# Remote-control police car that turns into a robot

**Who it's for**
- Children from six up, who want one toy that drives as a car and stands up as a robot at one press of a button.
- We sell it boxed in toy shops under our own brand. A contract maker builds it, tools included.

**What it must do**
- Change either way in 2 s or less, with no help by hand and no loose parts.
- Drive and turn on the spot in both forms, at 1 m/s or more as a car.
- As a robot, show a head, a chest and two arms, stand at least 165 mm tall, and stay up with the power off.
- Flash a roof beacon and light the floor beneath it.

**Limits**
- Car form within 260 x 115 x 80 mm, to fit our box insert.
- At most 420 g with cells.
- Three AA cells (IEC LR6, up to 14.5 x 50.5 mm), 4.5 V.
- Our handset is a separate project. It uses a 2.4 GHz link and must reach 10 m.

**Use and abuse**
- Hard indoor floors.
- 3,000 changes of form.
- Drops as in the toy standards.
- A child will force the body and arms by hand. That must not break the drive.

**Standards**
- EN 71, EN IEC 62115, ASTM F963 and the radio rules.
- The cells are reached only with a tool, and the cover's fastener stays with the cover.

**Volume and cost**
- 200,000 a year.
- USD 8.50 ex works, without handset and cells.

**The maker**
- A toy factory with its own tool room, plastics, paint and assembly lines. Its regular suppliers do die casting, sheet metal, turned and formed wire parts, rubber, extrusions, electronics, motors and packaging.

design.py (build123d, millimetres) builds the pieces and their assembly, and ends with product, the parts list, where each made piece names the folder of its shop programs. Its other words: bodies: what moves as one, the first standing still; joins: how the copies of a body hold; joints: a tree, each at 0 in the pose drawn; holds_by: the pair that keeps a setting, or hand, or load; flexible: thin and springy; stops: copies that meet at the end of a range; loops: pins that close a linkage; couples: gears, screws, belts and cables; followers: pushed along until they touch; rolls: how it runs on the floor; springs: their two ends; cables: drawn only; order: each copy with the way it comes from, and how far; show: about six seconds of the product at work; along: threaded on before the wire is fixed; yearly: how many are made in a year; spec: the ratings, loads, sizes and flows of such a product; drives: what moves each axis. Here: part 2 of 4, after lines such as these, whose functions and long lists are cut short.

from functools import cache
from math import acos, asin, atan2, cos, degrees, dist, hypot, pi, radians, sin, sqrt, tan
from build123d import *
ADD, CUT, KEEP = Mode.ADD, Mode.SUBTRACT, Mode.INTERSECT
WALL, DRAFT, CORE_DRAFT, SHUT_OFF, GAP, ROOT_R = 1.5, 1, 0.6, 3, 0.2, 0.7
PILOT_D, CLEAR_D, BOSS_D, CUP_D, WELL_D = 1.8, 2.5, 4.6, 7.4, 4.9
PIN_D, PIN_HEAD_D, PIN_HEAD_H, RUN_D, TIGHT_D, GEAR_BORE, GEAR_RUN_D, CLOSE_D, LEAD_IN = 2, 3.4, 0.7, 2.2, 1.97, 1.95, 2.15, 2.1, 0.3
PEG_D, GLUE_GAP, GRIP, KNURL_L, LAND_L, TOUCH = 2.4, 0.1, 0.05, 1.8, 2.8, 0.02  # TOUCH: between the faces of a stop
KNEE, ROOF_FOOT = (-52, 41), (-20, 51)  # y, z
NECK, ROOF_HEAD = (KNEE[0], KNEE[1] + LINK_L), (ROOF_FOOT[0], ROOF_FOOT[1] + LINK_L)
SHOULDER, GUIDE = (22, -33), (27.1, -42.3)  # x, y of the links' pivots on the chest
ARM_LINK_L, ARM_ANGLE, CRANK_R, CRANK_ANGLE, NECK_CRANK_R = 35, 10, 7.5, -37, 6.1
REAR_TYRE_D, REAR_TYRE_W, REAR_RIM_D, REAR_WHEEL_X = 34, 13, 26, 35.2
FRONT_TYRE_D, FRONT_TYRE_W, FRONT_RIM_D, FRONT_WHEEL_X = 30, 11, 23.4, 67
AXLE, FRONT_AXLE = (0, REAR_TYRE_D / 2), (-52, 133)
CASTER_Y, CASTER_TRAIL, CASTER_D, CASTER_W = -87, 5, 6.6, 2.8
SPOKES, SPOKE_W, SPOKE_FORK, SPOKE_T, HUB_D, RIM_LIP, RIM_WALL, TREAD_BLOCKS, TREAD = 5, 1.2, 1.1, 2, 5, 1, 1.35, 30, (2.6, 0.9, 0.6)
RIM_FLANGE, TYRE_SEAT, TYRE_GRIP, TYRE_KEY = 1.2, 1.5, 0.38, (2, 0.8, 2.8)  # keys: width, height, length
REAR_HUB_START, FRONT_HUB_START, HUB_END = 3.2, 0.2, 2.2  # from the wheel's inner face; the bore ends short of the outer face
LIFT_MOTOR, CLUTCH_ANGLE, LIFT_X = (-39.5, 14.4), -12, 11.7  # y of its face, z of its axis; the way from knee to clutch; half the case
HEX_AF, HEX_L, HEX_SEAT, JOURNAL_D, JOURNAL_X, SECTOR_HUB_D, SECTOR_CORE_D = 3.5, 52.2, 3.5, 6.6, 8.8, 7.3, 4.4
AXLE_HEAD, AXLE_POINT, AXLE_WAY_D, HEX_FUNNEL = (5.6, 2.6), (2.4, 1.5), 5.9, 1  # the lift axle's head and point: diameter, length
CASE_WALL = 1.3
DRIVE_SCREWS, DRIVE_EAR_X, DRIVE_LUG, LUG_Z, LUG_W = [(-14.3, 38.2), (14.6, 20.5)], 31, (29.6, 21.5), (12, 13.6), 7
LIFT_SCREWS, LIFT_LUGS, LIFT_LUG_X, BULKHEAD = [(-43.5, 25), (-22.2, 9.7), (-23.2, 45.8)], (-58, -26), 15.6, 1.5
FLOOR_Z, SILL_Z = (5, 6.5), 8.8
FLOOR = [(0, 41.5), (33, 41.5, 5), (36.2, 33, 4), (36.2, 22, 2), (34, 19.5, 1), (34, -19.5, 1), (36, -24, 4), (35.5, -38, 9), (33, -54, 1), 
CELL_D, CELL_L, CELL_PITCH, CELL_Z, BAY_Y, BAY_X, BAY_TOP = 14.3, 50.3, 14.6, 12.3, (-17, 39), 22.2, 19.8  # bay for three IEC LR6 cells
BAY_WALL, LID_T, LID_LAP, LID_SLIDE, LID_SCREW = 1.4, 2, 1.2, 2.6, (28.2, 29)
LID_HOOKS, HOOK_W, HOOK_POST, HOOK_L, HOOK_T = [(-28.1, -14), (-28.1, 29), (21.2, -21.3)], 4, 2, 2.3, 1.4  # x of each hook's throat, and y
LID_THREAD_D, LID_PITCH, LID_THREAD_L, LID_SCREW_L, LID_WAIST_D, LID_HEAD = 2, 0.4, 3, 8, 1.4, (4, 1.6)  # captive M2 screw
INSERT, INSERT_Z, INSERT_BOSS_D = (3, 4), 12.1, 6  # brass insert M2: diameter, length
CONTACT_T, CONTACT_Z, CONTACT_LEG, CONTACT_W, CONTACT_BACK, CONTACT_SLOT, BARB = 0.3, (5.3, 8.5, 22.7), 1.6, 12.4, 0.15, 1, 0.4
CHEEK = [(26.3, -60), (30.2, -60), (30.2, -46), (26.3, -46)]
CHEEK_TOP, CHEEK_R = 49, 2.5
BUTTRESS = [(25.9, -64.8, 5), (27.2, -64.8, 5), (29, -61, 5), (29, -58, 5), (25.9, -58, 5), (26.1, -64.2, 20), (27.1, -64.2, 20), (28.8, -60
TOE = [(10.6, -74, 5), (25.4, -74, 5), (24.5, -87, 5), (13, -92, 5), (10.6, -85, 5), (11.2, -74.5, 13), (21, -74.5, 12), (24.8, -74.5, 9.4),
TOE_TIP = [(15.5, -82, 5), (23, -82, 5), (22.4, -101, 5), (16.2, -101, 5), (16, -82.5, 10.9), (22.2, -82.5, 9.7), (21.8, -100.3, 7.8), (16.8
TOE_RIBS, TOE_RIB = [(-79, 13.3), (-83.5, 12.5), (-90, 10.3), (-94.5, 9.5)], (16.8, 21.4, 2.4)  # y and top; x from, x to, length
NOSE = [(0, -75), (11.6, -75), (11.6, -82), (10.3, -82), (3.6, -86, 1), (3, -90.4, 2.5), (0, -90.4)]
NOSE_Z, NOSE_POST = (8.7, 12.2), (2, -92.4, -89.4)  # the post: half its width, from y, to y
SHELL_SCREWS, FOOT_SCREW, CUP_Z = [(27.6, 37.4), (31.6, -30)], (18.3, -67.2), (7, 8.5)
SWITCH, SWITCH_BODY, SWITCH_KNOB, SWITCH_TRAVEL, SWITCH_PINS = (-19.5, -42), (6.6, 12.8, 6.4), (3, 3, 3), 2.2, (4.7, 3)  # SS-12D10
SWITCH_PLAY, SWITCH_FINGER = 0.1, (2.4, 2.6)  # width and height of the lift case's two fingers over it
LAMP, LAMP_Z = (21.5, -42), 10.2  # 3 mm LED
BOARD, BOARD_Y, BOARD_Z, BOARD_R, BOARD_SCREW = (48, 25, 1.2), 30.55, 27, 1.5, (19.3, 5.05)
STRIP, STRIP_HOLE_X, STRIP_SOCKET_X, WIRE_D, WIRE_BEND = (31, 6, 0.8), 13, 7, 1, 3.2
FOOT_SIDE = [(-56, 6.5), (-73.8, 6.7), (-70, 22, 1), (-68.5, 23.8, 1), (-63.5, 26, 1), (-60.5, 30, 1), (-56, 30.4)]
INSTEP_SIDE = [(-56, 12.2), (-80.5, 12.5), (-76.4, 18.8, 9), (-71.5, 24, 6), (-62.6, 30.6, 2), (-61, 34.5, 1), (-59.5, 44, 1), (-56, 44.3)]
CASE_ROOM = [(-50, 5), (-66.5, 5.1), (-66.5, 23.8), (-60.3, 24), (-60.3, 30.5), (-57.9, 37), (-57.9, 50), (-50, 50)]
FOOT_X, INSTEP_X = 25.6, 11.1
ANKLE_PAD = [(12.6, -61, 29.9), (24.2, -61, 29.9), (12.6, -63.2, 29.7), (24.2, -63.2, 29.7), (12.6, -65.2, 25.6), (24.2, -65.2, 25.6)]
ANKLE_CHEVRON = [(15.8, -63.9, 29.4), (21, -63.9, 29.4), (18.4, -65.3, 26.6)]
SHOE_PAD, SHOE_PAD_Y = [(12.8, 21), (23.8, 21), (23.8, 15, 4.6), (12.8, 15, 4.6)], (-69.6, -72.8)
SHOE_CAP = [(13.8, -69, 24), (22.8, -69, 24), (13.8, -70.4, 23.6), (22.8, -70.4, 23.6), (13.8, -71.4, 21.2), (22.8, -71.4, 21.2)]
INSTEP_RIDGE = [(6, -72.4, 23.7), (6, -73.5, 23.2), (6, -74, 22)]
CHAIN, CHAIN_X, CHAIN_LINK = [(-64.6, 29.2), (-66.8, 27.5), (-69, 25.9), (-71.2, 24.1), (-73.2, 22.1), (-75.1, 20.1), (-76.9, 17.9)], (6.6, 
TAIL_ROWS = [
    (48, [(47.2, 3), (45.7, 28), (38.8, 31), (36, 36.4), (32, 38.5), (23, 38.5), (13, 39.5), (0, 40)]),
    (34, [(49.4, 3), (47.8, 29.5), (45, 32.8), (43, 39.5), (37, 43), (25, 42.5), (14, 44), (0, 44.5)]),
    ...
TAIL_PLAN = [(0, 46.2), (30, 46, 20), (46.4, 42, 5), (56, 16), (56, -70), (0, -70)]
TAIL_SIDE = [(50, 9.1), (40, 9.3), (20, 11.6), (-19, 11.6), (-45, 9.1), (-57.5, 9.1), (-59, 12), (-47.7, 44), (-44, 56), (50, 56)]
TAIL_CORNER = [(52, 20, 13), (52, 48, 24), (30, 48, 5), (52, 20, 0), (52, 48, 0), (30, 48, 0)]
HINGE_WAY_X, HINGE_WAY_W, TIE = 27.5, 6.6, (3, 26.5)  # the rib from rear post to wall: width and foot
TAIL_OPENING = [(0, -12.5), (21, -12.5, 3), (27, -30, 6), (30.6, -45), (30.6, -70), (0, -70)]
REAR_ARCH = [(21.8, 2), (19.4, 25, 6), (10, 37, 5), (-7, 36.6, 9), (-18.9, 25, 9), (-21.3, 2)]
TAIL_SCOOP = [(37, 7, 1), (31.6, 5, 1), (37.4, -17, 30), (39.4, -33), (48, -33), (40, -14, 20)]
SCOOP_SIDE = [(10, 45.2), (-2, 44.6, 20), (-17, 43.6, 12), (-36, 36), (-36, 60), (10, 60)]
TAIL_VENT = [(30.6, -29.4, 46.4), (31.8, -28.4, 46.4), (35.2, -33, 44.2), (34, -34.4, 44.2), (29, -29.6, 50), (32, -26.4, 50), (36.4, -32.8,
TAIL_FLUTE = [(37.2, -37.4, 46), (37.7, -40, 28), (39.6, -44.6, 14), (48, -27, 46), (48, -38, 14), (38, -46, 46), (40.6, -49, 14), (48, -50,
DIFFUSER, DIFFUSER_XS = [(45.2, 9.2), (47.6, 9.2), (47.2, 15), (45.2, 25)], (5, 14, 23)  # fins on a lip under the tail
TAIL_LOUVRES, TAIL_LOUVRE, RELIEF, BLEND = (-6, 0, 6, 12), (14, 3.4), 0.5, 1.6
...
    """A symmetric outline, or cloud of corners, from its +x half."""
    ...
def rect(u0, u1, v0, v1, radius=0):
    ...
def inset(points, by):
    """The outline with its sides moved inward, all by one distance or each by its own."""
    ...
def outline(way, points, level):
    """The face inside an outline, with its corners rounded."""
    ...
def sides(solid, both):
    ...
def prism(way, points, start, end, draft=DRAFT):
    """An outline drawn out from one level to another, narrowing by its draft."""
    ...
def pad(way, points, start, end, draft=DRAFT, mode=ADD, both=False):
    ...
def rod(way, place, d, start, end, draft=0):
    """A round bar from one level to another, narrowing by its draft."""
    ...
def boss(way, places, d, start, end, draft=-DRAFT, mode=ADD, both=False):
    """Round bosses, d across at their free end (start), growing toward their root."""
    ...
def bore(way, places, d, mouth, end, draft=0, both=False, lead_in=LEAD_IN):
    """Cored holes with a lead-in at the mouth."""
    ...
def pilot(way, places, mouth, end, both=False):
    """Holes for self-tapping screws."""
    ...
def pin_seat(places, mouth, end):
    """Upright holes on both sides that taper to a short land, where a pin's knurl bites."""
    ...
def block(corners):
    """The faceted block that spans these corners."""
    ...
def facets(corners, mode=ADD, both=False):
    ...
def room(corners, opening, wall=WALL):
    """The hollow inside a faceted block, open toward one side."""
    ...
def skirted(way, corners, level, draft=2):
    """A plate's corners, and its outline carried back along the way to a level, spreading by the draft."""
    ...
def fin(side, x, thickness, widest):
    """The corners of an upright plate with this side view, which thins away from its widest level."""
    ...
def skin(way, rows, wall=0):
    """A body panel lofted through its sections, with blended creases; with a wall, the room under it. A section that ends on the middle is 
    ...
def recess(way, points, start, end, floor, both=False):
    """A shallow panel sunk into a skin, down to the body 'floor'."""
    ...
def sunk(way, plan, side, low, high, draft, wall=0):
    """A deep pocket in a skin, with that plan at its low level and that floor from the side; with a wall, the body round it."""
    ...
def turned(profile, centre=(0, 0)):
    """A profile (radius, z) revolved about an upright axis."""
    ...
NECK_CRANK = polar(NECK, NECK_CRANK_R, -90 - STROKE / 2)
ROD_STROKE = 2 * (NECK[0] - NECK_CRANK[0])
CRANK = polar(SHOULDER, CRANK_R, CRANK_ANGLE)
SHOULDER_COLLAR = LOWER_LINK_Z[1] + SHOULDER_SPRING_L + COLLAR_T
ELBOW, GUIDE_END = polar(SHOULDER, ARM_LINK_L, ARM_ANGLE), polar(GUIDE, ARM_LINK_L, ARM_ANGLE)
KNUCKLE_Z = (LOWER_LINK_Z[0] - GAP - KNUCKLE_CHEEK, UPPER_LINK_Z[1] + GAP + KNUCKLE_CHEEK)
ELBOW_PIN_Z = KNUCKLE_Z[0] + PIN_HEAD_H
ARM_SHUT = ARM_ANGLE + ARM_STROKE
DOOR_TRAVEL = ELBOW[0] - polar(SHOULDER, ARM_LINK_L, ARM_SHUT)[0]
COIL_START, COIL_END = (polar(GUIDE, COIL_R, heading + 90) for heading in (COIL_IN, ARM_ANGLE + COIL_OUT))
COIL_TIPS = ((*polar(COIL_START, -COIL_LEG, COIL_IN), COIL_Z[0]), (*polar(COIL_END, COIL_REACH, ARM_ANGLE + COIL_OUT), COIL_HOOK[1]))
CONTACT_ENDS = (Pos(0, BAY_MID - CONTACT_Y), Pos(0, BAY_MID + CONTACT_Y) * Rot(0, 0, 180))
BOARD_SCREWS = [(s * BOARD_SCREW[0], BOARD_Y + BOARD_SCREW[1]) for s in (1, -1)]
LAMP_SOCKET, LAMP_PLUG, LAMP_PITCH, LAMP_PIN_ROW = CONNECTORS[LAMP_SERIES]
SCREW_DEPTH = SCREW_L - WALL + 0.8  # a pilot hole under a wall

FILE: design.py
# ================================================================ Base
@cache
def make_chassis():
    under, top = FLOOR_Z
    bay = rect(-BAY_X, BAY_X, *BAY_Y)
    cups = [*SHELL_SCREWS, FOOT_SCREW]
    lugs = [DRIVE_LUG, (DRIVE_LUG[0], -DRIVE_LUG[1]), *((LIFT_LUG_X, y) for y in LIFT_LUGS)]
    switch = rect(SWITCH[0] - SWITCH_BODY[0] / 2, SWITCH[0] + SWITCH_BODY[0] / 2, SWITCH[1] - SWITCH_BODY[1] / 2, SWITCH[1] + SWITCH_BODY[1] / 2)
    lid_pocket = rect(LID_SCREW[0] - CUP_D / 2 - GAP, LID_SCREW[0] + CUP_D / 2 + GAP + LID_SLIDE, LID_SCREW[1] - CUP_D / 2 - GAP, LID_SCREW[1] + CUP_D / 2 + GAP, CUP_D / 2)
    half = LID_THREAD_D / 2 + GAP
    screw_way = rect(LID_SCREW[0] - half, LID_SCREW[0] + LID_SLIDE + half, LID_SCREW[1] - half, LID_SCREW[1] + half, half)
    with BuildPart() as chassis:
        # Floor tray, with its sill cut down beside the gear cases and under the foot cover
        pad("z", whole(FLOOR), under, SILL_Z)
        pad("z", inset(whole(FLOOR), WALL), SILL_Z + 0.1, top, mode=CUT)
        pad("z", rect(-36, 36, -19.5, 19.5), SILL_Z + 0.1, top, mode=CUT)
        pad("z", rect(-FOOT_X - GAP, FOOT_X + GAP, -80, -55), SILL_Z + 0.1, top, mode=CUT)
        # Cheeks beside the knees
        cheek = prism("z", CHEEK, top - 0.5, CHEEK_TOP, CORE_DRAFT)
        add(sides(cheek.fillet(CHEEK_R, cheek.edges().group_by(Axis.Z)[-1].filter_by(Axis.X)), True))
        facets(BUTTRESS, both=True)
        # Toes, and the bridge between them that carries the caster
        facets(TOE, both=True)
        facets(TOE_TIP, both=True)
        *width, length = TOE_RIB
        for y, z in TOE_RIBS:
            facets(skirted("z", [(x, y - s, z - s / 3) for x in width for s in (0, length)], under + 1, DRAFT), both=True)
        pad("z", whole(NOSE), *NOSE_Z)
        pad("z", rect(TOE[0][0] - 0.3, NOSE[1][0], NOSE[2][1], NOSE[1][1]), NOSE_Z[0], under, both=True)
        pad("x", [(FLOOR[-1][1], under), (FLOOR[-1][1] - 0.1, NOSE_Z[0]), (NOSE[0][1], NOSE_Z[0]), (NOSE[0][1] + 0.1, under)], -NOSE[1][0], NOSE[1][0], 0)
        # The post on which the buckle rests in car form, straight over the caster
        (ya, za), (yb, zb) = (swung((y, z), KNEE) for x, y, z in BUCKLE if x == 0)
        half, *ends = NOSE_POST
        facets(skirted("z", [(s * half, y, za + (y - ya) * (zb - za) / (yb - ya) - TOUCH) for s in (1, -1) for y in ends], NOSE_Z[0], DRAFT))
        add([*sides(room(TOE, (0, 0, -1)), True), *sides(room(TOE_TIP, (0, 0, -1)), True)], mode=CUT)
        bore("z", [(0, CASTER_Y)], RUN_D, NOSE_Z[1], NOSE_Z[0])
        # Battery bay, with windows for the lid's hooks and slots for the contacts
        pad("z", inset(bay, -BAY_WALL), under, BAY_TOP + BAY_WALL, CORE_DRAFT)
        pad("z", inset(lid_pocket, -BAY_WALL), under, CUP_Z[1] + GAP + WALL)
        pad("z", inset(screw_way, -BAY_WALL), CUP_Z[1], INSERT_Z + BAY_WALL)
        boss("z", [LID_SCREW], INSERT_BOSS_D, INSERT_Z + INSERT[1], CUP_Z[1])
        boss("z", BOARD_SCREWS, BOSS_D, BOARD_Z, BAY_TOP + 0.5)
        boss("z", cups, CUP_D, CUP_Z[1], under + 0.5, both=True)
        pad("z", rect(BAY_X, SHELL_SCREWS[0][0], SHELL_SCREWS[0][1] - 5, BAY_Y[1] + BAY_WALL), top, CUP_Z[1], both=True)
        boss("z", lugs, BOSS_D, LUG_Z[0], under + 0.5, both=True)
        boss("z", [LAMP], 5.6, LAMP_Z, under + 0.5)
        pad("z", inset(switch, -WALL - SWITCH_PLAY), under + 0.5, top + 3)
        pad("z", bay, under, BAY_TOP, CORE_DRAFT, CUT)
        pad("z", lid_pocket, under, CUP_Z[1] + GAP, mode=CUT)
        for x, y in LID_HOOKS:
            pad("z", rect(x - GAP, x + HOOK_POST + LID_SLIDE + GAP, y - HOOK_W / 2 - GAP, y + HOOK_W / 2 + GAP), under, top, 0, CUT)
        legs = [(middle + s * width / 2, middle + s * (width / 2 - CONTACT_LEG - BARB - 0.1)) for middle, width in ((CELL_PITCH, CONTACT_W), (-CELL_PITCH / 2, CONTACT_W + CELL_PITCH)) for s in (1, -1)]
        add([prism("z", rect(*leg, 0, CONTACT_SLOT), BAY_TOP - 0.1, BAY_TOP + BAY_WALL, 0).moved(end) for leg in legs for end in CONTACT_ENDS], mode=CUT)
        # Seats of the switch and the floor lamp, and the holes
        pad("z", inset(switch, -SWITCH_PLAY), top, top + 3, 0, CUT)
        reach = (SWITCH_KNOB[1] + SWITCH_TRAVEL) / 2 + SWITCH_PLAY + GAP
        pad("z", rect(SWITCH[0] - SWITCH_KNOB[0] / 2 - GAP, SWITCH[0] + SWITCH_KNOB[0] / 2 + GAP, SWITCH[1] - reach, SWITCH[1] + reach), under, top, 0, CUT)
        bore("z", [LAMP], 3 + GLUE_GAP, LAMP_Z, under)
        bore("z", cups, WELL_D, under, CUP_Z[0], both=True, lead_in=0)
        bore("z", cups, CLEAR_D, under, CUP_Z[1], both=True, lead_in=0)
        pilot("z", lugs, LUG_Z[0], LUG_Z[0] - SCREW_DEPTH, both=True)
        pilot("z", BOARD_SCREWS, BOARD_Z, BOARD_Z - SCREW_DEPTH - 0.2)
        pad("z", screw_way, CUP_Z[1], INSERT_Z, CORE_DRAFT, CUT)
        bore("z", [LID_SCREW], INSERT[0] - GRIP, INSERT_Z + INSERT[1], INSERT_Z)
        # The lift axle's head lies in the left cheek; a punch through the right one drives it out again
        bore("x", [KNEE], AXLE_WAY_D, CHEEK[1][0], CHEEK[0][0] - 0.1, lead_in=0)
        bore("x", [KNEE], CLEAR_D, -CHEEK[1][0], 0.1 - CHEEK[0][0], lead_in=0)
    return chassis.part


@cache
def make_battery_lid():
    """Three hooks and the screw hold its four corners; it slides toward +x to come free. The screw is run through a tapped hole once, and then stays in the lid by its waist."""
    top, over = FLOOR_Z[0], FLOOR_Z[1] + 0.05
    with BuildPart() as lid:
        pad("z", rect(-BAY_X - LID_LAP, BAY_X + LID_LAP, BAY_Y[0] - LID_LAP, BAY_Y[1] + LID_LAP, 1), top, top - LID_T)
        pad("z", rect(BAY_X, LID_SCREW[0] + CUP_D / 2 + 0.5, LID_SCREW[1] - CUP_D / 2 - 0.5, LID_SCREW[1] + CUP_D / 2 + 0.5, 1), top, top - LID_T)
        boss("z", [LID_SCREW], CUP_D - GAP, CUP_Z[1] + GAP, top)
        for x, y in LID_HOOKS:
            pad("z", rect(x, x + HOOK_POST + HOOK_W, y - HOOK_W / 2, max(y + HOOK_W / 2, BAY_Y[0] + HOOK_W)), top, top - LID_T)
            hook = [(x + HOOK_POST, top), (x + HOOK_POST - 0.05, over + HOOK_T), (x - HOOK_L, over + HOOK_T), (x - HOOK_L, over + 0.4), (x - HOOK_L + 0.8, over), (x, over), (x, top)]
            add(prism("y", hook, y - HOOK_W, y + HOOK_W, 0).intersect(prism("z", rect(-40, 40, y - HOOK_W / 2, y + HOOK_W / 2), top, 10, CORE_DRAFT)))
        bore("z", [LID_SCREW], WELL_D - GAP, top - LID_T, CUP_Z[0] + GAP, DRAFT, lead_in=0)
        bore("z", [LID_SCREW], LID_THREAD_D, CUP_Z[0] + GAP, CUP_Z[1] + GAP, lead_in=0)  # tapped M2
    return lid.part


@cache
def make_foot_cover():
    back, (x, y) = FOOT_SIDE[0][0], FOOT_SCREW
    blocks = ((FOOT_SIDE, FOOT_X), (INSTEP_SIDE, INSTEP_X))
    posts = sides(prism("y", rect(x - BOSS_D / 2 + GAP, x + BOSS_D / 2 - GAP, CUP_Z[1] + 0.05, CUP_Z[1] + SCREW_DEPTH + 1), y + BOSS_D / 2, -80, -CORE_DRAFT), True)
    with BuildPart() as cover:
        for side, half in blocks:
            add(prism("x", side, -half, half, 0).intersect(prism("y", rect(-half, half, 0, 60), back, -90, CORE_DRAFT)))
        for plate in (ANKLE_PAD, ANKLE_CHEVRON, SHOE_CAP):
            facets(skirted("y", plate, plate[0][1] + 2.5), both=True)
        pad("y", SHOE_PAD, *SHOE_PAD_Y, 8, both=True)
        facets(skirted("y", whole(INSTEP_RIDGE), INSTEP_RIDGE[0][1] + 1.8))
        width, length, height = CHAIN_LINK
        links = [[(x_ + s * width / 2, y_ - height + t * length / 2, z + t * length / 2) for s in (1, -1) for t in (1, -1)] for x_ in CHAIN_X for y_, z in CHAIN]
        add([solid for link in links for solid in sides(block(skirted("y", link, link[0][1] + 2.2)), True)])
        for (side, half), sole in zip(blocks, (-WALL, CASE_WALL)):
            walls = [sole, *[WALL] * (len(side) - 2), -WALL]
            add(prism("x", inset(side, walls), -half, half, 0).intersect(prism("y", rect(WALL - half, half - WALL, 0, 60), back + 2, -90, CORE_DRAFT)).solid().cut(*posts), mode=CUT)
        add(prism("x", CASE_ROOM, -20, 20, 0).intersect(prism("y", rect(-LIFT_X - 0.5, LIFT_X + 0.5, 0, 60), -50, -70, CORE_DRAFT)), mode=CUT)
        pilot("z", [FOOT_SCREW], CUP_Z[1] - 0.02, CUP_Z[1] + SCREW_DEPTH, both=True)
    return cover.part


@cache
def make_rear_shell():
    low, high = TAIL_ROWS[0][1][0][1], 60
    outer, floor = skin("y", TAIL_ROWS), skin("y", TAIL_ROWS, RELIEF)

    def sculpting(wall):
        """Scoop, vent and flute of both flanks; with a wall, the bodies behind them."""
        hollows = [sunk("z", TAIL_SCOOP, SCOOP_SIDE, 33, 55, 8, wall), *(room(corners, (0, 0, 1), -wall) for corners in (TAIL_VENT, TAIL_FLUTE))]
        return [solid for hollow in hollows for solid in sides(hollow, True)]

    with BuildPart() as shell:
        add(outer)
        pad("z", whole(TAIL_PLAN), low - 1, high, mode=KEEP)
        add(sculpting(0), mode=CUT)
        for y in TAIL_LOUVRES:
            recess("z", rect(-TAIL_LOUVRE[0], TAIL_LOUVRE[0], y, y + TAIL_LOUVRE[1], 1), high, 30, floor)
        hollow = skin("y", TAIL_ROWS, WALL + 0.1).intersect(prism("z", inset(whole(TAIL_PLAN), WALL), low - 3, high))
        posts = [solid for place in SHELL_SCREWS for solid in sides(rod("z", place, BOSS_D, CUP_Z[1], high, -CORE_DRAFT), True)]
        sockets = sides(rod("z", (WING_PYLON_X, WING_PEG_Y), BOSS_D + 0.4, WING_PEG_Z, high, -DRAFT), True)
        x, y = SHELL_SCREWS[0]
        ties = sides(prism("z", rect(x - TIE[0] / 2, x + TIE[0] / 2, y, y + 10), TIE[1], high, -CORE_DRAFT), True)
        add(hollow.solid().cut(*posts, *sockets, *ties, *sculpting(WALL)), mode=CUT)
        pad("z", whole(TAIL_OPENING), high, 0, CORE_DRAFT, CUT)
        pad("z", rect(15, HINGE_WAY_X, ROOF_FOOT[0] - HINGE_WAY_W / 2, ROOF_FOOT[0] + HINGE_WAY_W / 2, 1), high, 40, CORE_DRAFT, CUT, both=True)  # way in for the roof's hinge pin
        add(prism("x", rect(-80, 60, -5, 70), -60, 60, 0).cut(prism("x", TAIL_SIDE, -61, 61, 0), *posts), mode=CUT)
        facets(TAIL_CORNER, CUT, both=True)
        (root, foot), (tip, _) = DIFFUSER[:2]
        pad("z", rect(-DIFFUSER_XS[-1] - WALL, DIFFUSER_XS[-1] + WALL, root, tip + GAP, 0.5), foot - GAP, foot + WALL)
        add([solid for x in DIFFUSER_XS for solid in sides(block(fin(DIFFUSER, x, WALL, DIFFUSER[0][1])), True)])
        pad("x", REAR_ARCH, REAR_WHEEL_X + 5, 60, 0, CUT, both=True)
        pilot("z", SHELL_SCREWS, CUP_Z[1], CUP_Z[1] + 19, both=True)
        bore("z", [(WING_PYLON_X, WING_PEG_Y)], PEG_D + GLUE_GAP, WING_PEG_Z, high, both=True, lead_in=0)
    return shell.part


@cache
def make_wing():
    with BuildPart() as wing:
        facets(whole(WING_BLADE))
        facets(fin(WING_PLATE, WING_PLATE_X, 2, WING_Z), both=True)
        for side in WING_PYLONS:
            facets(fin(side, WING_PYLON_X, 3, WING_Z), both=True)
        add(skin("y", TAIL_ROWS, -0.05), mode=CUT)
        boss("z", [(WING_PYLON_X, WING_PEG_Y)], PEG_D, WING_PEG_Z, WING_PYLONS[1][2][1], 0, both=True)
    return wing.part


def tyre_keys(rim_d, width, mode):
    """Ribs behind the spokes, under the rim's lip, that keep the tyre from creeping round."""
    (across, height, length), seat, top = TYRE_KEY, rim_d / 2 - RIM_LIP, width - RIM_FLANGE
    key = prism("z", rect(-across / 2, across / 2, seat - 0.6, seat + height), top, top - length)
    add([key.rotate(Axis.Z, k * 360 / SPOKES) for k in range(SPOKES)], mode=mode)


@cache
def make_rim(diameter, width, hub_start):
    """Axis z, from the inner face. Five forked spokes."""
    seat = diameter / 2 - RIM_LIP
    inside = seat - RIM_WALL
    with BuildPart() as rim:
        add(turned([(inside + 0.15, 0), (seat - 0.45, 0), (seat - 0.16, 0.6), (seat, width - RIM_FLANGE - TYRE_SEAT), (seat, width - RIM_FLANGE), (diameter / 2, width - RIM_FLANGE), (diameter / 2, width - 0.3), (seat, width), (inside, width - 0.3)]))
        with BuildSketch(Plane.XY.offset(width - 0.5)):
            for k in range(SPOKES):
                for s in (1, -1):
                    angle = 90 + k * 360 / SPOKES
                    root, tip = polar((0, 0), HUB_D / 2 - 0.4, angle + s * 32), polar((0, 0), inside + 0.3, angle + s * degrees(SPOKE_FORK / inside) * 0.6)
                    with Locations(Location(((root[0] + tip[0]) / 2, (root[1] + tip[1]) / 2), bearing(root, tip))):
                        Rectangle(dist(root, tip), SPOKE_W * 0.85)
        extrude(amount=-SPOKE_T)
        add(turned([(0, hub_start), (HUB_D / 2 - 0.15, hub_start), (HUB_D / 2, width - 0.5), (HUB_D / 2 - 0.6, width - 0.1), (1.1, width - 0.1), (0.9, width - 0.7), (0, width - 0.7)]))
        tyre_keys(diameter, width, ADD)
        bore("z", [(0, 0)], TIGHT_D, hub_start, width - HUB_END)
    return rim.part


@cache
def make_tyre(diameter, width, rim_d):
    """Axis z, from the inner face; it is stretched over the rim and stops at its lip."""
    seat, r = (rim_d - TYRE_GRIP) / 2 - RIM_LIP, diameter / 2
    length, gap, depth = TREAD
    with BuildPart() as tyre:
        add(turned([(seat - 0.17, 0), (r - 0.15, 0, 2), (r, width / 2), (r - 0.15, width, 2), (rim_d / 2, width), (rim_d / 2, width - RIM_FLANGE), (seat, width - RIM_FLANGE), (seat, width - RIM_FLANGE - TYRE_SEAT)]))
        tyre_keys(rim_d, width, CUT)
        with Locations((0, 0, 0), (0, 0, width)):
            with PolarLocations(r, TREAD_BLOCKS, 180 / TREAD_BLOCKS):
                Box(2 * depth + 0.3, gap, 2 * length, mode=CUT)
    return tyre.part


@cache
def make_caster_fork():
    """Origin on the swivel axis, at the floor."""
    with BuildPart() as fork:
        pad("z", whole([(0, 2.3), (2.3, 2.3, 2), (FORK_X[1], -2.4, 1), (FORK_X[1], -CASTER_TRAIL - 2.3, 0.5), (0, -CASTER_TRAIL - 2.3)]), FORK_Z[1], FORK_Z[0], 0)
        side = [(-2.6, FORK_Z[0] + 0.5), (-CASTER_TRAIL - 2.2, FORK_Z[0] + 0.5), (-CASTER_TRAIL - 2.1, 2.4), (-CASTER_TRAIL - 1, 1.2), (-CASTER_TRAIL + 1, 1.2), (-CASTER_TRAIL + 2.1, 2.4)]
        facets(fin(side, sum(FORK_X) / 2, FORK_X[1] - FORK_X[0] - 0.05, side[0][1]), both=True)
        boss("z", [(0, 0)], FORK_HUB_D, FORK_Z[0] - 1.2, FORK_Z[0], 0)
        bore("z", [(0, 0)], TIGHT_D, FORK_Z[1], 0)
        bore("x", [(-CASTER_TRAIL, CASTER_D / 2)], TIGHT_D, FORK_X[1], -FORK_X[1], lead_in=0)
    return fork.part


@cache
def make_caster_wheel():
    with BuildPart() as wheel:
        add(turned(rect(RUN_D / 2, CASTER_D / 2, -CASTER_W / 2, CASTER_W / 2)))
        fillet(wheel.edges().filter_by(GeomType.CIRCLE).sort_by(SortBy.RADIUS)[-2:], 0.7)
    return wheel.part


# ================================================================ Legs and torso
@cache
def make_leg_frame():
    deepest = max(p[0] for p in LEG_BACK) + 1
    plate, outer = NECK_X
    with BuildPart() as frame:
        # A tray that is open to the front and stepped at the back
        pad("y", whole(LEG_FRAME), SEAM_Y, deepest, CORE_DRAFT)
        for x, z, width, height in FLANK_RIBS:
            pad("y", [(x - 1, z - width / 2), (x + height, z - width / 2 + 0.2), (x + height - 0.2, z + width / 2), (x - 1, z + width / 2)], SEAM_Y, deepest, CORE_DRAFT, both=True)
        pad("x", LEG_BACK, -30, 30, 0, KEEP)
        hollow = prism("y", inset(whole(LEG_FRAME), WALL), SEAM_Y - 0.1, deepest, CORE_DRAFT).intersect(prism("x", inset(LEG_BACK, WALL), -30, 30, 0)).solid()
        lugs = [prism("y", rect(x - LUG_T, x + LUG_T, 30, KNEE[1] + 4), deepest, SEAM_Y - 1, CORE_DRAFT) for x in (*LEG_X, *(-x for x in LEG_X))]
        cups = [solid for place in TORSO_SCREWS for solid in sides(rod("y", place, CUP_D - 0.4, TORSO_SEAT, deepest, -DRAFT), True)]
        add(hollow.cut(*lugs, *cups), mode=CUT)
        # Neck posts, and the frame that joins them in front
        blade = prism("x", NECK_SIDE, plate, outer + 1, 0).intersect(prism("y", rect(plate, outer, 100, 160), -70, -45, CORE_DRAFT)).solid()
        rib = prism("x", NECK_RIB, plate, outer, 0).intersect(prism("y", rect(*NECK_RIB_X, NECK_RIB[0][1], 125), NECK_RIB[0][0], -66, CORE_DRAFT)).solid()
        add([*sides(blade, True), *sides(rib, True)])
        pad("y", whole(NECK_FRAME), *NECK_FRAME_Y, 0)
        boss("y", TORSO_SCREWS, WELL_D - GAP, TORSO_SEAT + WALL, deepest, -DRAFT, CUT, both=True)
        bore("y", TORSO_SCREWS, CLEAR_D, SEAM_Y, deepest, both=True, lead_in=0)
        bore("x", [NECK, NECK_CRANK], TIGHT_D, outer, plate, both=True, lead_in=0)
        extrude(hexagon(Plane.YZ.offset(-30).shift_origin((-30, *KNEE)), HEX_AF - GRIP), 60, dir=(1, 0, 0), mode=CUT)
        add(hex_mouth(), mode=CUT)
    return frame.part


def hexagon(plane, across_flats):
    with BuildSketch(plane) as section:
        RegularPolygon(across_flats / 2, 6, major_radius=False)
    return section.sketch


def hex_mouth():
    """The lead-in where the lift axle enters the left leg."""
    return rod("x", KNEE, SECTOR_CORE_D + 2 * GAP, LEG_X[1] + 0.1, LEG_X[1] + 0.1 - HEX_FUNNEL, 45)

def armour(name, wall=0):
    """A raised plate with its sides carried back to the seam; with a wall, the room behind it."""
    front, vault = ARMOUR[name]
    vault = [(x, y + wall * 1.1 if y < SEAM_Y else y + wall) for x, y in vault] + [(0, SEAM_Y + wall)]
    plate = prism("y", inset(whole(front) if front[0][0] == 0 else front, wall), SEAM_Y + wall, -80, CORE_DRAFT)
    return sides(plate.intersect(prism("z", whole(vault), 60, 130, 0)).solid(), front[0][0] > 0)


@cache
def make_torso_front():
    with BuildPart() as torso:
        facets(whole(TORSO))
        facets(whole(GROIN))
        facets(THIGH, both=True)
        for name in ARMOUR:
            add(armour(name))
        width, depth = GROOVE
        for name, line in ARMOUR_GROOVES.items():
            vault = ARMOUR[name][1]
            floor = prism("z", whole([(x, y + depth) for x, y in vault] + [(0, SEAM_Y + 1)]), 60, 130, 0)
            recess("y", line + [(x, z - width) for x, z in line[::-1]], vault[0][1], vault[-2][1], floor, both=True)
        for corners in (GEM, BUCKLE):
            facets(skirted("y", whole(corners), -70, DRAFT))
        half, slant, high = THIGH_RIB
        for x, y, z in THIGH_RIBS:
            facets(skirted("y", [(x + s * half, y, z + s * slant + t * high) for s in (1, -1) for t in (1, -1)], y + 1.6, 15), both=True)
        shin = prism("z", SHIN, *SHIN_Z, 0).intersect(prism("y", rect(0, 30, *SHIN_Z), SEAM_Y, -65)).solid()
        groove = prism("z", rect(0, 30, -70, -50), 0, SHIN_GROOVE[0], 0).cut(prism("z", SHIN, -1, 2, 0).translate((0, SHIN_GROOVE[1], 0)))
        add(sides(shin.cut(*(groove.translate((0, 0, z)) for z in SHIN_GROOVES)).solid(), True))
        x, z, width, height, front = SHIN_OVAL
        pad("y", rect(x - width / 2, x + width / 2, z - height / 2, z + height / 2, width / 2), SEAM_Y - 0.5, front, 3, both=True)
        posts = sides(rod("y", TORSO_SCREWS[1], BOSS_D, TORSO_SEAT, -80, -DRAFT), True)
        hollows = [room(whole(TORSO), (0, 1, 0)), room(whole(GROIN), (0, 1, 0)), *sides(room(THIGH, (0, 1, 0)), True)]
        hollows += [armour(name, WALL + 0.4)[0].intersect(prism("y", rect(-TORSO_ROOM_X, TORSO_ROOM_X, 60, 130), SEAM_Y + 2, -80, CORE_DRAFT)).solid() for name in ("chest", "belt")]
        add([hollow.cut(*posts) for hollow in hollows], mode=CUT)
        pad("y", rect(-HEAD_ROOM[0], HEAD_ROOM[0], HEAD_ROOM[1], 125), SEAM_Y, HEAD_ROOM[2], DRAFT, CUT)  # room for the stowed head
        pad("y", rect(NECK_RIB_X[0] - GAP, NECK_RIB_X[1] + 0.1, HEAD_ROOM[1], 125), SEAM_Y, NECK_RIB[4][0] - GAP, CORE_DRAFT, CUT, both=True)
        boss("y", TORSO_SCREWS, BOSS_D, TORSO_SEAT, SEAM_Y - 0.5, both=True)
        pilot("y", TORSO_SCREWS[:1], TORSO_SEAT, TORSO_SEAT - SCREW_DEPTH, both=True)
        pilot("y", TORSO_SCREWS[1:], TORSO_SEAT, -66, both=True)
    return torso.part


# ================================================================ Roof
@cache
def make_roof():
    floor, inside = skin("z", ROOF_ROWS, RELIEF - 0.1), skin("z", ROOF_ROWS, WALL + 0.1)
    width, depth, _ = BEACON
    pegs = [(STRIP_HOLE_X, BEACON_Z)]
    with BuildPart() as roof:
        add(skin("z", ROOF_ROWS))
        recess("y", whole(WINDSCREEN), 5, -20, floor)
        recess("y", whole(BACK_WINDOW), 5, -20, floor)
        recess("y", SIDE_WINDOW, 5, -22, floor, both=True)
        # Stepped panels, and the rim across them that seats the beacon
        steps = lambda wall: sides(sunk("y", ROOF_STEPS, ROOF_STEP_SIDE, -14, 2, 2 * DRAFT, wall), True)
        seat = rect(-width / 2 - 0.3, width / 2 + 0.3, BEACON_Z - depth / 2 - 0.3, BEACON_Z + depth / 2 + 0.3, 2)
        plinth = prism("y", seat, BEACON_Y, -14, -DRAFT)
        wells = prism("y", inset(seat, WALL), BEACON_Y + 1, -14).cut(*sides(rod("y", pegs[0], BOSS_D + 0.6, 0, -15, -DRAFT), True))
        pad("y", seat, BEACON_Y, BEACON_Y - 2.4, -DRAFT)
        add([solid for step in steps(0) for solid in step.cut(plinth.cut(wells)).solids()], mode=CUT)
        y, z = ROOF_HEAD
        lug = prism("x", [(y - ROOF_LUG_R, z + ROOF_LUG_R, ROOF_LUG_R), (y - ROOF_LUG_R, z - ROOF_LUG_R, ROOF_LUG_R), (y + 9, z - 9), (y + 9, z + ROOF_LUG_R + GAP)], 0, 20, 0)
        lug = lug.intersect(prism("y", rect(*ROOF_LUG_X, 140, 165), y + 9, y - 4, CORE_DRAFT)).solid()
        posts = sides(rod("y", BRACKET_SCREW, BOSS_D, BRACKET_Y[1] - BRACKET_SEAT, 0, -DRAFT), True)
        posts += sides(rod("y", FLAP_PEG, PEG_D, -15.6, -5), True)
        half, _, face, low = HEAD_TAIL
        posts.append(prism("y", rect(-half, half, low, low + 3), face, -5, -DRAFT))  # lug that lifts the head
        trim = prism("x", rect(-40, 10, 30, 180), -50, 50, 0).cut(prism("x", ROOF_SIDE, -51, 51, 0))
        add([inside.cut(*sides(lug, True), *posts, *steps(WALL)), trim.cut(*sides(lug, True))], mode=CUT)
        pad("y", whole(ROOF_PLAN), -30, 5, CORE_DRAFT, KEEP)
        bore("x", [ROOF_HEAD], RUN_D, ROOF_LUG_X[1], ROOF_LUG_X[0], both=True, lead_in=0)
        pilot("y", [BRACKET_SCREW], BRACKET_Y[1] - BRACKET_SEAT, BRACKET_Y[1] + SCREW_DEPTH, both=True)
        bore("y", pegs, PEG_D + GLUE_GAP, BEACON_Y, BEACON_Y - 4.4, both=True)
        pad("y", inset(rect(STRIP_SOCKET_X - LAMP_SOCKET[0] / 2, STRIP_SOCKET_X + LAMP_SOCKET[0] / 2, BEACON_Z - LAMP_SOCKET[1] / 2, BEACON_Z + LAMP_SOCKET[1] / 2), -GAP), -11, BEACON_Y, -CORE_DRAFT, CUT)  # window for the beacon's socket
    return roof.part


@cache
def make_roof_bracket():
    front, back = BRACKET_Y
    y, z = ROOF_FOOT
    with BuildPart() as bracket:
        pad("y", whole(BRACKET), front, back, 0)
        low, high = BRACKET[0][1], BRACKET[-1][1]
        for wall, mode in ((CASE_WALL, ADD), (0, CUT)):  # bridge over the sector's guard
            side = [(front, low), (BRIDGE_Y[0] + wall, low), (BRIDGE_Y[1] + wall, high), (front, high)]
            add(prism("x", side, -20, 20, 0).intersect(prism("y", rect(-BRIDGE_X - wall, BRIDGE_X + wall, 60, 90), front, 0, CORE_DRAFT)), mode=mode)
        leg = prism("x", [(y - 3, z - 3, 3), (y + 1.8, z - 3, 1.8), (y + 2.4, z + 2), (back, z + 12), (front, z + 12), (y - 3, z + 3, 3)], 0, 25, 0)
        add(sides(leg.intersect(prism("y", rect(*BRACKET_LEG_X, 40, 70), back, y - 4, CORE_DRAFT)).solid(), True))
        middle, gap, *levels = LEAD_CLIP
        for jaw in ((-BRIDGE_X - 0.5, middle - gap / 2), (middle + gap / 2, middle + gap / 2 + CASE_WALL)):  # clip that grips the beacon's leads, open to the front
            pad("y", rect(*jaw, *levels), sum(BRIDGE_Y) / 2 + 1, LEAD_CLIP_Y, CORE_DRAFT)
        bore("y", [BRACKET_SCREW], BOSS_D + GLUE_GAP, back, back - BRACKET_SEAT, both=True, lead_in=0)  # seats that locate the roof's posts
        bore("y", [BRACKET_SCREW], CLEAR_D, front, back, both=True, lead_in=0)
        bore("x", [ROOF_FOOT], TIGHT_D, BRACKET_LEG_X[1], BRACKET_LEG_X[0], both=True, lead_in=0)
    return bracket.part


@cache
def make_flap():
    y, z = ROOF_HEAD
    top = FLAP_SIDE[0][1]
    with BuildPart() as flap:
        pad("x", FLAP_SIDE, -FLAP_X, FLAP_X, 0)
        pad("y", whole([(0, 140), (FLAP_X + 1, 140), (FLAP_X + 1, FLAP_TIP[1] - 4), (FLAP_TIP[0], top + 1), (0, top + 1)]), -25, -5, 0, KEEP)
        add(prism("x", FLAP_TAIL, -FLAP_X, FLAP_X, 0).intersect(prism("y", rect(GAP - FLAP_X, FLAP_X - GAP, 130, 160), -17, -10)))
        facets(whole([*FLAP_CHEVRON, *((x, y_ + 1.2, z_) for x, y_, z_ in FLAP_CHEVRON)]))
        lug = prism("x", [(y - LEVER_R, z + LEVER_R, LEVER_R), (y - LEVER_R, z - LEVER_R, LEVER_R), *FLAP_RIB, (y + 3.6, z + 3.6)], 0, 20, 0)
        add(sides(lug.intersect(prism("y", rect(*FLAP_LUG_X, 140, 165), y + 8, y - 4, CORE_DRAFT)).solid(), True))
        half, _, face, low = HEAD_TAIL
        pad("y", rect(-half - 0.3, half + 0.3, low - 0.3, FLAP_SIDE[4][1] - 0.1), face, -10, 0, CUT)  # window for the roof's lug
        bore("y", [FLAP_PEG], PEG_D + GLUE_GAP, -10, -17, both=True, lead_in=0)
        bore("x", [ROOF_HEAD], RUN_D, FLAP_LUG_X[1], FLAP_LUG_X[0], both=True, lead_in=0)
    return flap.part


@cache
def make_beacon_lens():
    """Origin in the middle of its seat, z outward from the roof."""
    width, depth, height = BEACON
    shape = rect(-width / 2, width / 2, -depth / 2, depth / 2, 2.4)
    with BuildPart() as lens:
        pad("z", shape, 0, height, 3)
        fillet(lens.edges().group_by(Axis.Z)[-1], 1.4)
        pad("z", inset(shape, 1.3), 0, height - 1.3, 3, CUT)
        boss("z", [(STRIP_HOLE_X, 0)], PEG_D + 1, STRIP[2], height - 1, both=True)
        boss("z", [(STRIP_HOLE_X, 0)], PEG_D, -1.7, STRIP[2], 0, both=True)
    return lens.part


# ================================================================ Chest and head
@cache
def make_chest_frame():
    under, top = CHEST_Z
    with BuildPart() as frame:
        pad("z", whole(SPLITTER), under, top, 0)
        for (xa, ya, za), (xb, yb, zb) in zip(GRILLE, GRILLE[1:]):
            facets(skirted("z", [(xa, ya, za), (xb, yb, zb), (xa, ya + 1.2, za), (xb, yb + 1.2, zb)], top - 0.5, DRAFT), both=True)
        pad("z", SKIRT, top, SKIRT_Z, 0, both=True)
        boss("z", SKIRT_TEETH, SKIRT_TOOTH_D, SKIRT_Z - 0.1, top - 0.5, both=True)
        facets(skirted("z", CANARD, top - 0.5, CORE_DRAFT), both=True)
        facets(fin(WINGLET, WINGLET_X, 1.7, WINGLET[0][1]), both=True)
        # Rails for the two upper pivots, with the rests of the stowed head
        rail = prism("x", RAIL, 10, 25, 0).intersect(prism("z", rect(*RAIL_X, -60, -10), under, 160, CORE_DRAFT)).solid()
        add(sides(rail, True))
        pad("x", HEAD_REST, HEAD_TAIL[0] + 0.6, sum(RAIL_X) / 2, 0, both=True)
        for rib in CHEST_RIBS:
            pad("z", rib, top, CHEST_RIB_TOP, both=True)
        # In car form the rails sit on the legs' back, and each door shuts against two stops
        back, *levels = CHEST_SEAT
        seat = [(y, z + TOUCH) for y, z in (swung((back, z), NECK) for z in levels)]
        add(sides(prism("x", [*seat, *((y + s * 0.05, HEAD_REST[0][1]) for (y, _), s in zip(seat[::-1], (1, -1)))], 10, 25, 0).intersect(prism("z", rect(*RAIL_X, -60, -10), under, 160, CORE_DRAFT)).solid(), True))
        pad("z", rect(GROOVE_X[1] - 1, HOUSING_X - DOOR_TRAVEL - TOUCH, *DOOR_STOP_Y), under, top + 1, 0, both=True)
        inner, *ends, foot = LINK_STOP
        face = [(SHOULDER[0] + ((y - SHOULDER[1]) * cos(radians(ARM_SHUT)) - LINK_W / 2) / sin(radians(ARM_SHUT)), y) for y in ends]
        pad("z", [*face, *((inner, y) for y in ends[::-1])], HEAD_REST[1][1], foot, CORE_DRAFT, both=True)
        pad("z", [*face, *((sum(RAIL_X) / 2, y) for y in ends[::-1])], HEAD_REST[1][1], HEAD_REST[0][1], both=True)
        # Each push rod runs on a pin in front and in a groove behind
        front_pin = [(ROD_X, ROD_PIN_Y)]
        boss("z", [*front_pin, GUIDE], BOSS_D, ROD_Z[0], top - 0.5, both=True)
        pad("z", rect(ROD_X - WALL / 2, ROD_X + WALL / 2, ROD_PIN_Y, GUIDE[1]), ROD_Z[0], top - 0.5, -DRAFT, both=True)
        pad("z", rect(*GROOVE_X, GUIDE[1], GROOVE_END, 0.8), ROD_Z[0], top - 0.5, -CORE_DRAFT, both=True)
        pad("z", rect(ROD_X - RUN_D / 2, ROD_X + RUN_D / 2, GUIDE[1] + BOSS_D / 2, GROOVE_END + 1), ROD_Z[0], top, CORE_DRAFT, CUT, both=True)
        boss("z", [SHOULDER], BOSS_D, CRANK_Z[0], top - 0.5, -CORE_DRAFT, both=True)
        d, along, height = SPRING_POST
        boss("z", [polar(polar(COIL_START, -along, COIL_IN), (d + COIL_WIRE) / 2 + TOUCH, COIL_IN + 90)], d, height, top - 0.5, -CORE_DRAFT, both=True)
        pin_seat(front_pin, ROD_Z[0], under)
        pin_seat([GUIDE], ROD_Z[0], GUIDE_SHAFT_Z)
        bore("z", [SHOULDER], RUN_D + 0.05, CRANK_Z[0], under + WALL, CORE_DRAFT, both=True)
        screws = HOOD_SCREWS + other(HOOD_SCREWS[1:])
        boss("z", screws, CUP_D - 0.6, SKIRT_Z, under)
        bore("z", screws, WELL_D - GAP, under, SKIRT_Z - WALL, lead_in=0)
        bore("z", screws, CLEAR_D, under, SKIRT_Z, lead_in=0)
        bore("x", [NECK], RUN_D, RAIL_X[1], RAIL_X[0], both=True, lead_in=0)
        bore("x", [ROOF_HEAD], TIGHT_D, RAIL_X[1], RAIL_X[0], both=True, lead_in=0)
    return frame.part


@cache
def make_hood():
    def shapes(wall):
        """Deck, front panels and fenders; with a wall, the rooms under them."""
        plan = prism("z", inset(whole(HOOD_PLAN), wall), HOOD_FOOT - 2, 170)
        front = prism("z", inset(whole(PANEL_PLAN), wall), HOOD_FOOT - 2, 170).intersect(plan).solid()
        nose = prism("z", rect(0, 50, FENDER_NOSE + wall, 0), HOOD_FOOT - 2, 170)
        deck, panel, fender = (skin("y", rows, wall).intersect(limit).solid() for rows, limit in ((HOOD_DECK, plan), (HOOD_PANEL, front), (HOOD_FENDER, nose)))
        return [deck, panel, *sides(fender, True)]

    screws = HOOD_SCREWS + other(HOOD_SCREWS[1:])
    posts = [rod("z", place, BOSS_D, SKIRT_Z, 165, -CORE_DRAFT) for place in screws] + sides(rod("z", GUIDE, BOSS_D, UPPER_LINK_Z[1] + 0.1, 165, -DRAFT), True)
    posts += sides(rod("z", SHOULDER, BOSS_D, SHOULDER_COLLAR + 0.3, 165, -DRAFT), True)
    with BuildPart() as hood:
        add(shapes(0))
        recess("z", LAMP_STREAK, 165, 135, skin("y", HOOD_FENDER, RELIEF), both=True)
        add([solid for hollow in shapes(WALL) for solid in hollow.cut(*posts).solids()], mode=CUT)
        trims = [*sides(prism("x", HOOD_ARCH, HOOD_ARCH_X, 50, 0), True), prism("x", HOOD_REAR, -50, 50, 0), prism("y", whole(AIR_INLET), -90, -58, 0)]
        add([solid for trim in trims for solid in trim.cut(*posts).solids()], mode=CUT)
        pad("x", rect(-90, 0, 110, SKIRT_Z), -50, 50, 0, CUT)
        pad("z", whole(HOOD_SLOT), 163, 145, CORE_DRAFT, CUT)
        pad("z", HOOD_SHOULDER, 165, 146, CORE_DRAFT, CUT, both=True)
        boss("z", [HEADLAMP], HEADLAMP_D, 153, 139, CORE_DRAFT, CUT, both=True)
        deep, thick = BLADE_SECTION
        for a, b in zip(BLADE, BLADE[1:]):
            facets([(x, y + s * deep, z + t * thick) for x, y, z in (a, b) for s in (0, 1) for t in (0, 1)], both=True)
        pad("z", BLADE_FOOT, BLADE[-1][2] + thick / 2, SKIRT_Z, both=True)
        for strut in STRUTS:
            facets(strut, both=True)
        pilot("z", screws[:1], SKIRT_Z, SKIRT_Z + SCREW_DEPTH)
        pilot("z", screws[1:], SKIRT_Z, FENDER_PILOT_Z, both=True)
        bore("z", [GUIDE], CLOSE_D, UPPER_LINK_Z[1] + 0.1, GUIDE_SHAFT_Z + GUIDE_SHAFT_L + GAP, both=True)
        bore("z", [SHOULDER], RUN_D, SHOULDER_COLLAR + 0.3, SHOULDER_SHAFT_Z[1] + 0.3, both=True)
    return hood.part


def skull(front, wall=0):
    """The front or the back half of the helmet; with a wall, the room in it."""
    profile = [(r if r > 0.01 else 0, z, radius) for r, z, radius in inset(SKULL, [wall] * (len(SKULL) - 1) + [0])]
    return Solid.revolve(outline("y", profile, 0), 180, Axis.Z).rotate(Axis.Z, 180 * front).translate((0, HEAD_Y, 0))


@cache
def make_face():
    with BuildPart() as face:
        add(skull(True))
        recess("y", whole(VISOR), -55, HEAD_Y - 1, skull(True, RELIEF))
        for plate in (BROW, JAW):
            facets(skirted("y", plate, HEAD_Y - 1.5), both=True)
        facets(skirted("y", whole(CREST), HEAD_Y))
        add(skull(True, WALL).cut(*(rod("y", place, BOSS_D, HEAD_Y, -55, -DRAFT) for place in HEAD_PEGS)), mode=CUT)
        bore("y", HEAD_PEGS, PEG_D + GLUE_GAP, HEAD_Y, HEAD_Y - 4.6)
    return face.part


@cache
def make_head_lever():
    """The back of the helmet, on the lever that swings it under the flap."""
    y, z = ROOF_HEAD
    half, front, back, low = HEAD_TAIL
    with BuildPart() as lever:
        add(skull(False))
        arm = [(HEAD_Y + 2, z - LEVER_R - 0.2), (y + LEVER_R, z - LEVER_R, LEVER_R), (y + LEVER_R, z + LEVER_R, LEVER_R), (HEAD_Y + 2, z + LEVER_R + 0.3)]
        web = prism("x", arm, 0, 10, 0).intersect(prism("y", rect(*LEVER_X, 150, 165), HEAD_Y, y + 3, CORE_DRAFT)).solid()
        add(sides(web, True))
        pad("y", rect(-LEVER_X[0] - 0.5, LEVER_X[0] + 0.5, z - LEVER_R - 0.2, z - LEVER_R + 1.5), HEAD_Y + 2, y - 1, CORE_DRAFT)
        pad("x", [(front + 0.1, low), (back, low), (back, z - 1.6), (HEAD_Y, z - 1.2), (HEAD_Y, SKULL[0][1]), (front - TAIL_GUSSET, SKULL[0][1] - 0.3)], -half, half, 0)
        add(skull(False, WALL).cut(*(rod("y", place, PEG_D + 1, HEAD_Y, -25, -DRAFT) for place in HEAD_PEGS)), mode=CUT)
        boss("y", HEAD_PEGS, PEG_D, HEAD_Y - 3, HEAD_Y, 0)
        bore("x", [ROOF_HEAD], RUN_D, LEVER_X[1], -LEVER_X[1], lead_in=0)
    return lever.part


# ================================================================ Shoulders and arms
@cache
def make_left_push_rod():
    """Slides on a pin in front and by its keel behind, 17 to 22 apart. Its upright fork takes the neck's crank pin, its flat fork the shoulder crank's peg."""
    low, high = ROD_Z
    half, slot = RUN_D / 2 + WALL - 0.1, RUN_D / 2
    fork_y, front = NECK_CRANK[0], ROD_PIN_Y - ROD_STROKE - slot
    reach = SHOULDER[0] + CRANK_R + slot + 0.8
    with BuildPart() as push_rod:
        pad("z", rect(ROD_X - half, ROD_X + half, front - WALL, CRANK[1] + slot + CROSSHEAD, 1), low, high, 0)
        pad("z", rect(ROD_X, reach, CRANK[1] - slot - CROSSHEAD, CRANK[1] + slot + CROSSHEAD, 0.5), low, high, 0)
        keel = rect(ROD_X - PIN_D / 2, ROD_X + PIN_D / 2, CRANK[1] + slot + GAP, KEEL_Y, 0.5)
        pad("z", keel, low, high, 0)
        pad("z", keel, low, KEEL_Z, CORE_DRAFT)
        pad("z", rect(ROD_FORK_X[0], ROD_X, fork_y - slot - PRONG, fork_y + slot + PRONG), low, high, 0)
        for s in (1, -1):
            pad("z", rect(*ROD_FORK_X, *sorted((fork_y + s * slot, fork_y + s * (slot + PRONG)))), high, ROD_FORK_TOP, CORE_DRAFT)
        pad("z", rect(ROD_FORK_X[1], ROD_FORK_X[1] + PIN_HEAD_H + 0.8, fork_y - slot - 0.6, fork_y + slot + 0.6), low, high, 0, CUT)
        pad("z", rect(ROD_FORK_X[0] - 1, ROD_FORK_X[1] + 1, fork_y - slot, fork_y + slot), high, high - FORK_DIP, 0, CUT)
        pad("z", rect(ROD_X - slot, ROD_X + slot, front, GUIDE[1] + slot, slot), low, high, 0, CUT)
        pad("z", rect(CRANK[0] - slot - 0.3, reach + 2, CRANK[1] - slot, CRANK[1] + slot, slot), low, high, 0, CUT)
    return push_rod.part


def link_bar(start, end, levels):
    """A flat bar with a round eye at each end."""
    with BuildSketch(Plane.XY.offset(levels[0])) as bar:
        with Locations(Location(((start[0] + end[0]) / 2, (start[1] + end[1]) / 2), bearing(start, end))):
            Rectangle(dist(start, end), LINK_W)
        with Locations(start, end):
            Circle(LINK_HUB_D / 2)
    return bar.sketch


def dog(length, more=0):
    """The ridge under a shoulder link, along y. It rides out of the crank's groove at 35 N mm, which is 1 N on the arm."""
    level, tip = CRANK_Z[1], DOG_W / 2 - (DOG_H + more) * tan(radians(DOG_FLANK))
    return prism("y", [(-DOG_W / 2, level), (-tip, level - DOG_H - more), (tip, level - DOG_H - more), (DOG_W / 2, level)], -length / 2, length / 2, 0)


@cache
def make_shoulder_crank():
    """Along +x from its shaft. The push rod turns it by the peg, and it turns the link by the groove."""
    low, high = CRANK_Z
    with BuildPart() as crank:
        with BuildSketch(Plane.XY.offset(low)):
            Circle(CRANK_HUB_D / 2)
            with Locations((CRANK_R / 2, 0)):
                SlotCenterToCenter(CRANK_R, CRANK_TIP_D)
        extrude(amount=high - low)
        boss("z", [(CRANK_R, 0)], PIN_D, low, ROD_Z[0] + GAP, 0)
        add(dog(CRANK_HUB_D + 1, 0.1), mode=CUT)
        bore("z", [(0, 0)], GEAR_BORE, low, high, lead_in=0)
    return crank.part


@cache
def make_left_shoulder_link():
    """The lower link. A spring on its spigot holds its ridge in the crank."""
    low, high = LOWER_LINK_Z
    with BuildPart() as link:
        extrude(link_bar(SHOULDER, ELBOW, LOWER_LINK_Z), high - low)
        boss("z", [ELBOW], LINK_HUB_D, high, UPPER_LINK_Z[1], CORE_DRAFT)
        boss("z", [SHOULDER], SHOULDER_SPIGOT_D, high, SPIGOT_TOP, CORE_DRAFT)
        add(dog(DOG_L).rotate(Axis.Z, CRANK_ANGLE).translate((*SHOULDER, 0)))
        bore("z", [SHOULDER], GEAR_RUN_D, SPIGOT_TOP, low - DOG_H, lead_in=0)
        bore("z", [ELBOW], TIGHT_D, UPPER_LINK_Z[1], low)
    return link.part


@cache
def make_guide_link():
    """The upper link, along +x from its shaft. Its long hub carries the door spring and holds the push rod down."""
    low, high = UPPER_LINK_Z
    end = (ARM_LINK_L, 0)
    with BuildPart() as link:
        extrude(link_bar((0, 0), end, UPPER_LINK_Z), high - low)
        boss("z", [end], LINK_HUB_D, low, LOWER_LINK_Z[0], CORE_DRAFT)
        boss("z", [(0, 0)], GUIDE_HUB_D, ROD_Z[1] + 0.1, low, -CORE_DRAFT)
        bore("z", [(0, 0)], CLOSE_D, ROD_Z[1] + 0.1, high, lead_in=GAP)
        bore("z", [end], TIGHT_D, high, LOWER_LINK_Z[0])
    return link.part


@cache
def make_left_door_spring():
    """Torsion spring from the chest's post to the guide link."""
    (low, high), (radius, _), r = COIL_Z, COIL_HOOK, COIL_WIRE / 2
    heading = Vector(*polar((0, 0), 1, ARM_ANGLE + COIL_OUT))
    corner, tip = Vector(*COIL_TIPS[1][:2], high), Vector(COIL_TIPS[1])
    bend = [corner - heading * radius, corner + Vector(0, 0, radius)]
    legs = ([Edge.make_line(COIL_TIPS[0], (*COIL_START, low))], [Edge.make_line((*COIL_END, high), bend[0]), Edge.make_tangent_arc(bend[0], heading, bend[1]), Edge.make_line(bend[1], tip)])
    with BuildPart() as spring:
        add(turned(rect(COIL_R - r - 0.02, COIL_R + r + 0.02, low - r - 0.02, high + r + 0.02), GUIDE))
        for edges in legs:
            add(Solid.sweep(Face(Wire.make_circle(r, Plane(edges[0] @ 0, z_dir=edges[0] % 0))), Wire(edges)))
    return spring.part


def arched(profile):
    """A profile (x, radius) turned over the front wheel, and carried straight down before and behind it."""
    y, z = FRONT_AXLE[0], FRONT_AXLE[1] + FENDER_RISE
    section = outline("z", [(x, y + radius, *corner) for x, radius, *corner in profile], z)
    axis, leg = Axis((0, y, z), (1, 0, 0)), Solid.extrude(section, (0, 0, -12))
    return Solid.revolve(section, 180, axis).fuse(leg, leg.mirror(Plane((0, y, 0), z_dir=(0, 1, 0)))).solid()

@cache
def make_left_arm():
    """The door, stiffened by flanges along its top, rear edge and sill, and the domed front fender."""
    back = KNUCKLE[0][0]
    with BuildPart() as arm:
        add(skin("y", DOOR_ROWS))
        recess("x", DOOR_PANEL, 85, 74, skin("y", DOOR_ROWS, RELIEF - 0.2))
        hollow = skin("y", DOOR_ROWS, WALL + 0.1).intersect(prism("x", inset(DOOR_SIDE, [-2, WALL, WALL, WALL, WALL, WALL, WALL, -2, -2]), 60, 85, SHUT_OFF)).solid()
        add(hollow, mode=CUT)
        pad("z", DOOR_INSIDE, 110, 175, 0, KEEP)
        boss("x", KNUCKLE_SCREWS, BOSS_D, back - KNUCKLE_SEAT, DOOR_ROWS[2][1][4][0] - RELIEF)
        add(arched(FENDER))
        *ends, width, crest = HOUSING_RIB
        for level in HOUSING_RIBS:
            pad("x", rect(*ends, level, level + width), crest, 68, -2 * DRAFT)
        add(arched(WHEEL_ROOM), mode=CUT)
        pad("x", DOOR_SIDE, 60, 85, SHUT_OFF, KEEP)
        pad("x", rect(-80, -35, 120, HOUSING_FOOT), 60, FENDER_LIP_X, SHUT_OFF, CUT)
        d, crown, floor = STUB_BOSS
        boss("x", [FRONT_AXLE], d, crown, HOUSING_X + 0.5)
        boss("x", [FRONT_AXLE], d - 0.6, floor + WALL, floor)
        boss("x", [FRONT_AXLE], BOSS_D, FRONT_WHEEL_X, floor)
        bore("x", [FRONT_AXLE], PIN_HEAD_D + 1, crown, floor, lead_in=0)
        bore("x", [FRONT_AXLE], RUN_D, floor, FRONT_WHEEL_X)
        pilot("x", KNUCKLE_SCREWS, back - KNUCKLE_SEAT, back - KNUCKLE_SEAT + SCREW_DEPTH)
    return arm.part


@cache
def make_left_knuckle():
    """A fork on the door that takes the ends of both links. Their pins go in from below and end blind in the upper cheek."""
    back, rear = KNUCKLE[-1]
    low, high = KNUCKLE_Z
    nose = ELBOW[0] - 4
    with BuildPart() as knuckle:
        pad("z", KNUCKLE, low - 1, high + 1, 0)
        pad("x", rect(-45, -15, low, high), back, nose, CORE_DRAFT, KEEP)
        fillet([edge for edge in knuckle.edges().filter_by_position(Axis.Z, high - 0.3, high + 1) if edge.center().X < back - 0.1], 1.2)
        pad("x", [(rear - 1, LOWER_LINK_Z[0]), (KNUCKLE_EAR_Y, LOWER_LINK_Z[0], 3.4), (KNUCKLE_EAR_Y, UPPER_LINK_Z[1], 3.4), (rear - 1, UPPER_LINK_Z[1])], back, back - KNUCKLE_WALL)
        pad("x", rect(-45, rear - WALL - 0.1, low + KNUCKLE_CHEEK, high - KNUCKLE_CHEEK, 0.8), back - KNUCKLE_WALL, nose, -CORE_DRAFT, CUT)
        bore("x", KNUCKLE_SCREWS, BOSS_D + GLUE_GAP + GAP, back, back - KNUCKLE_SEAT, lead_in=0)
        bore("x", KNUCKLE_SCREWS, CLEAR_D, back, back - KNUCKLE_WALL, lead_in=0)
        bore("z", [ELBOW, GUIDE_END], PIN_HEAD_D + 2 * GAP, low - 1, ELBOW_PIN_Z + 0.1, lead_in=0)
        bore("z", [ELBOW, GUIDE_END], RUN_D, low, ELBOW_PIN_Z + ELBOW_PIN_L + GAP, lead_in=0)
    return knuckle.part


def mirrored(left):
    with BuildPart() as right:
        add(left)
        mirror(about=Plane.YZ, mode=Mode.REPLACE)
    return right.part


@cache
def make_right_arm():
    return mirrored(make_left_arm())
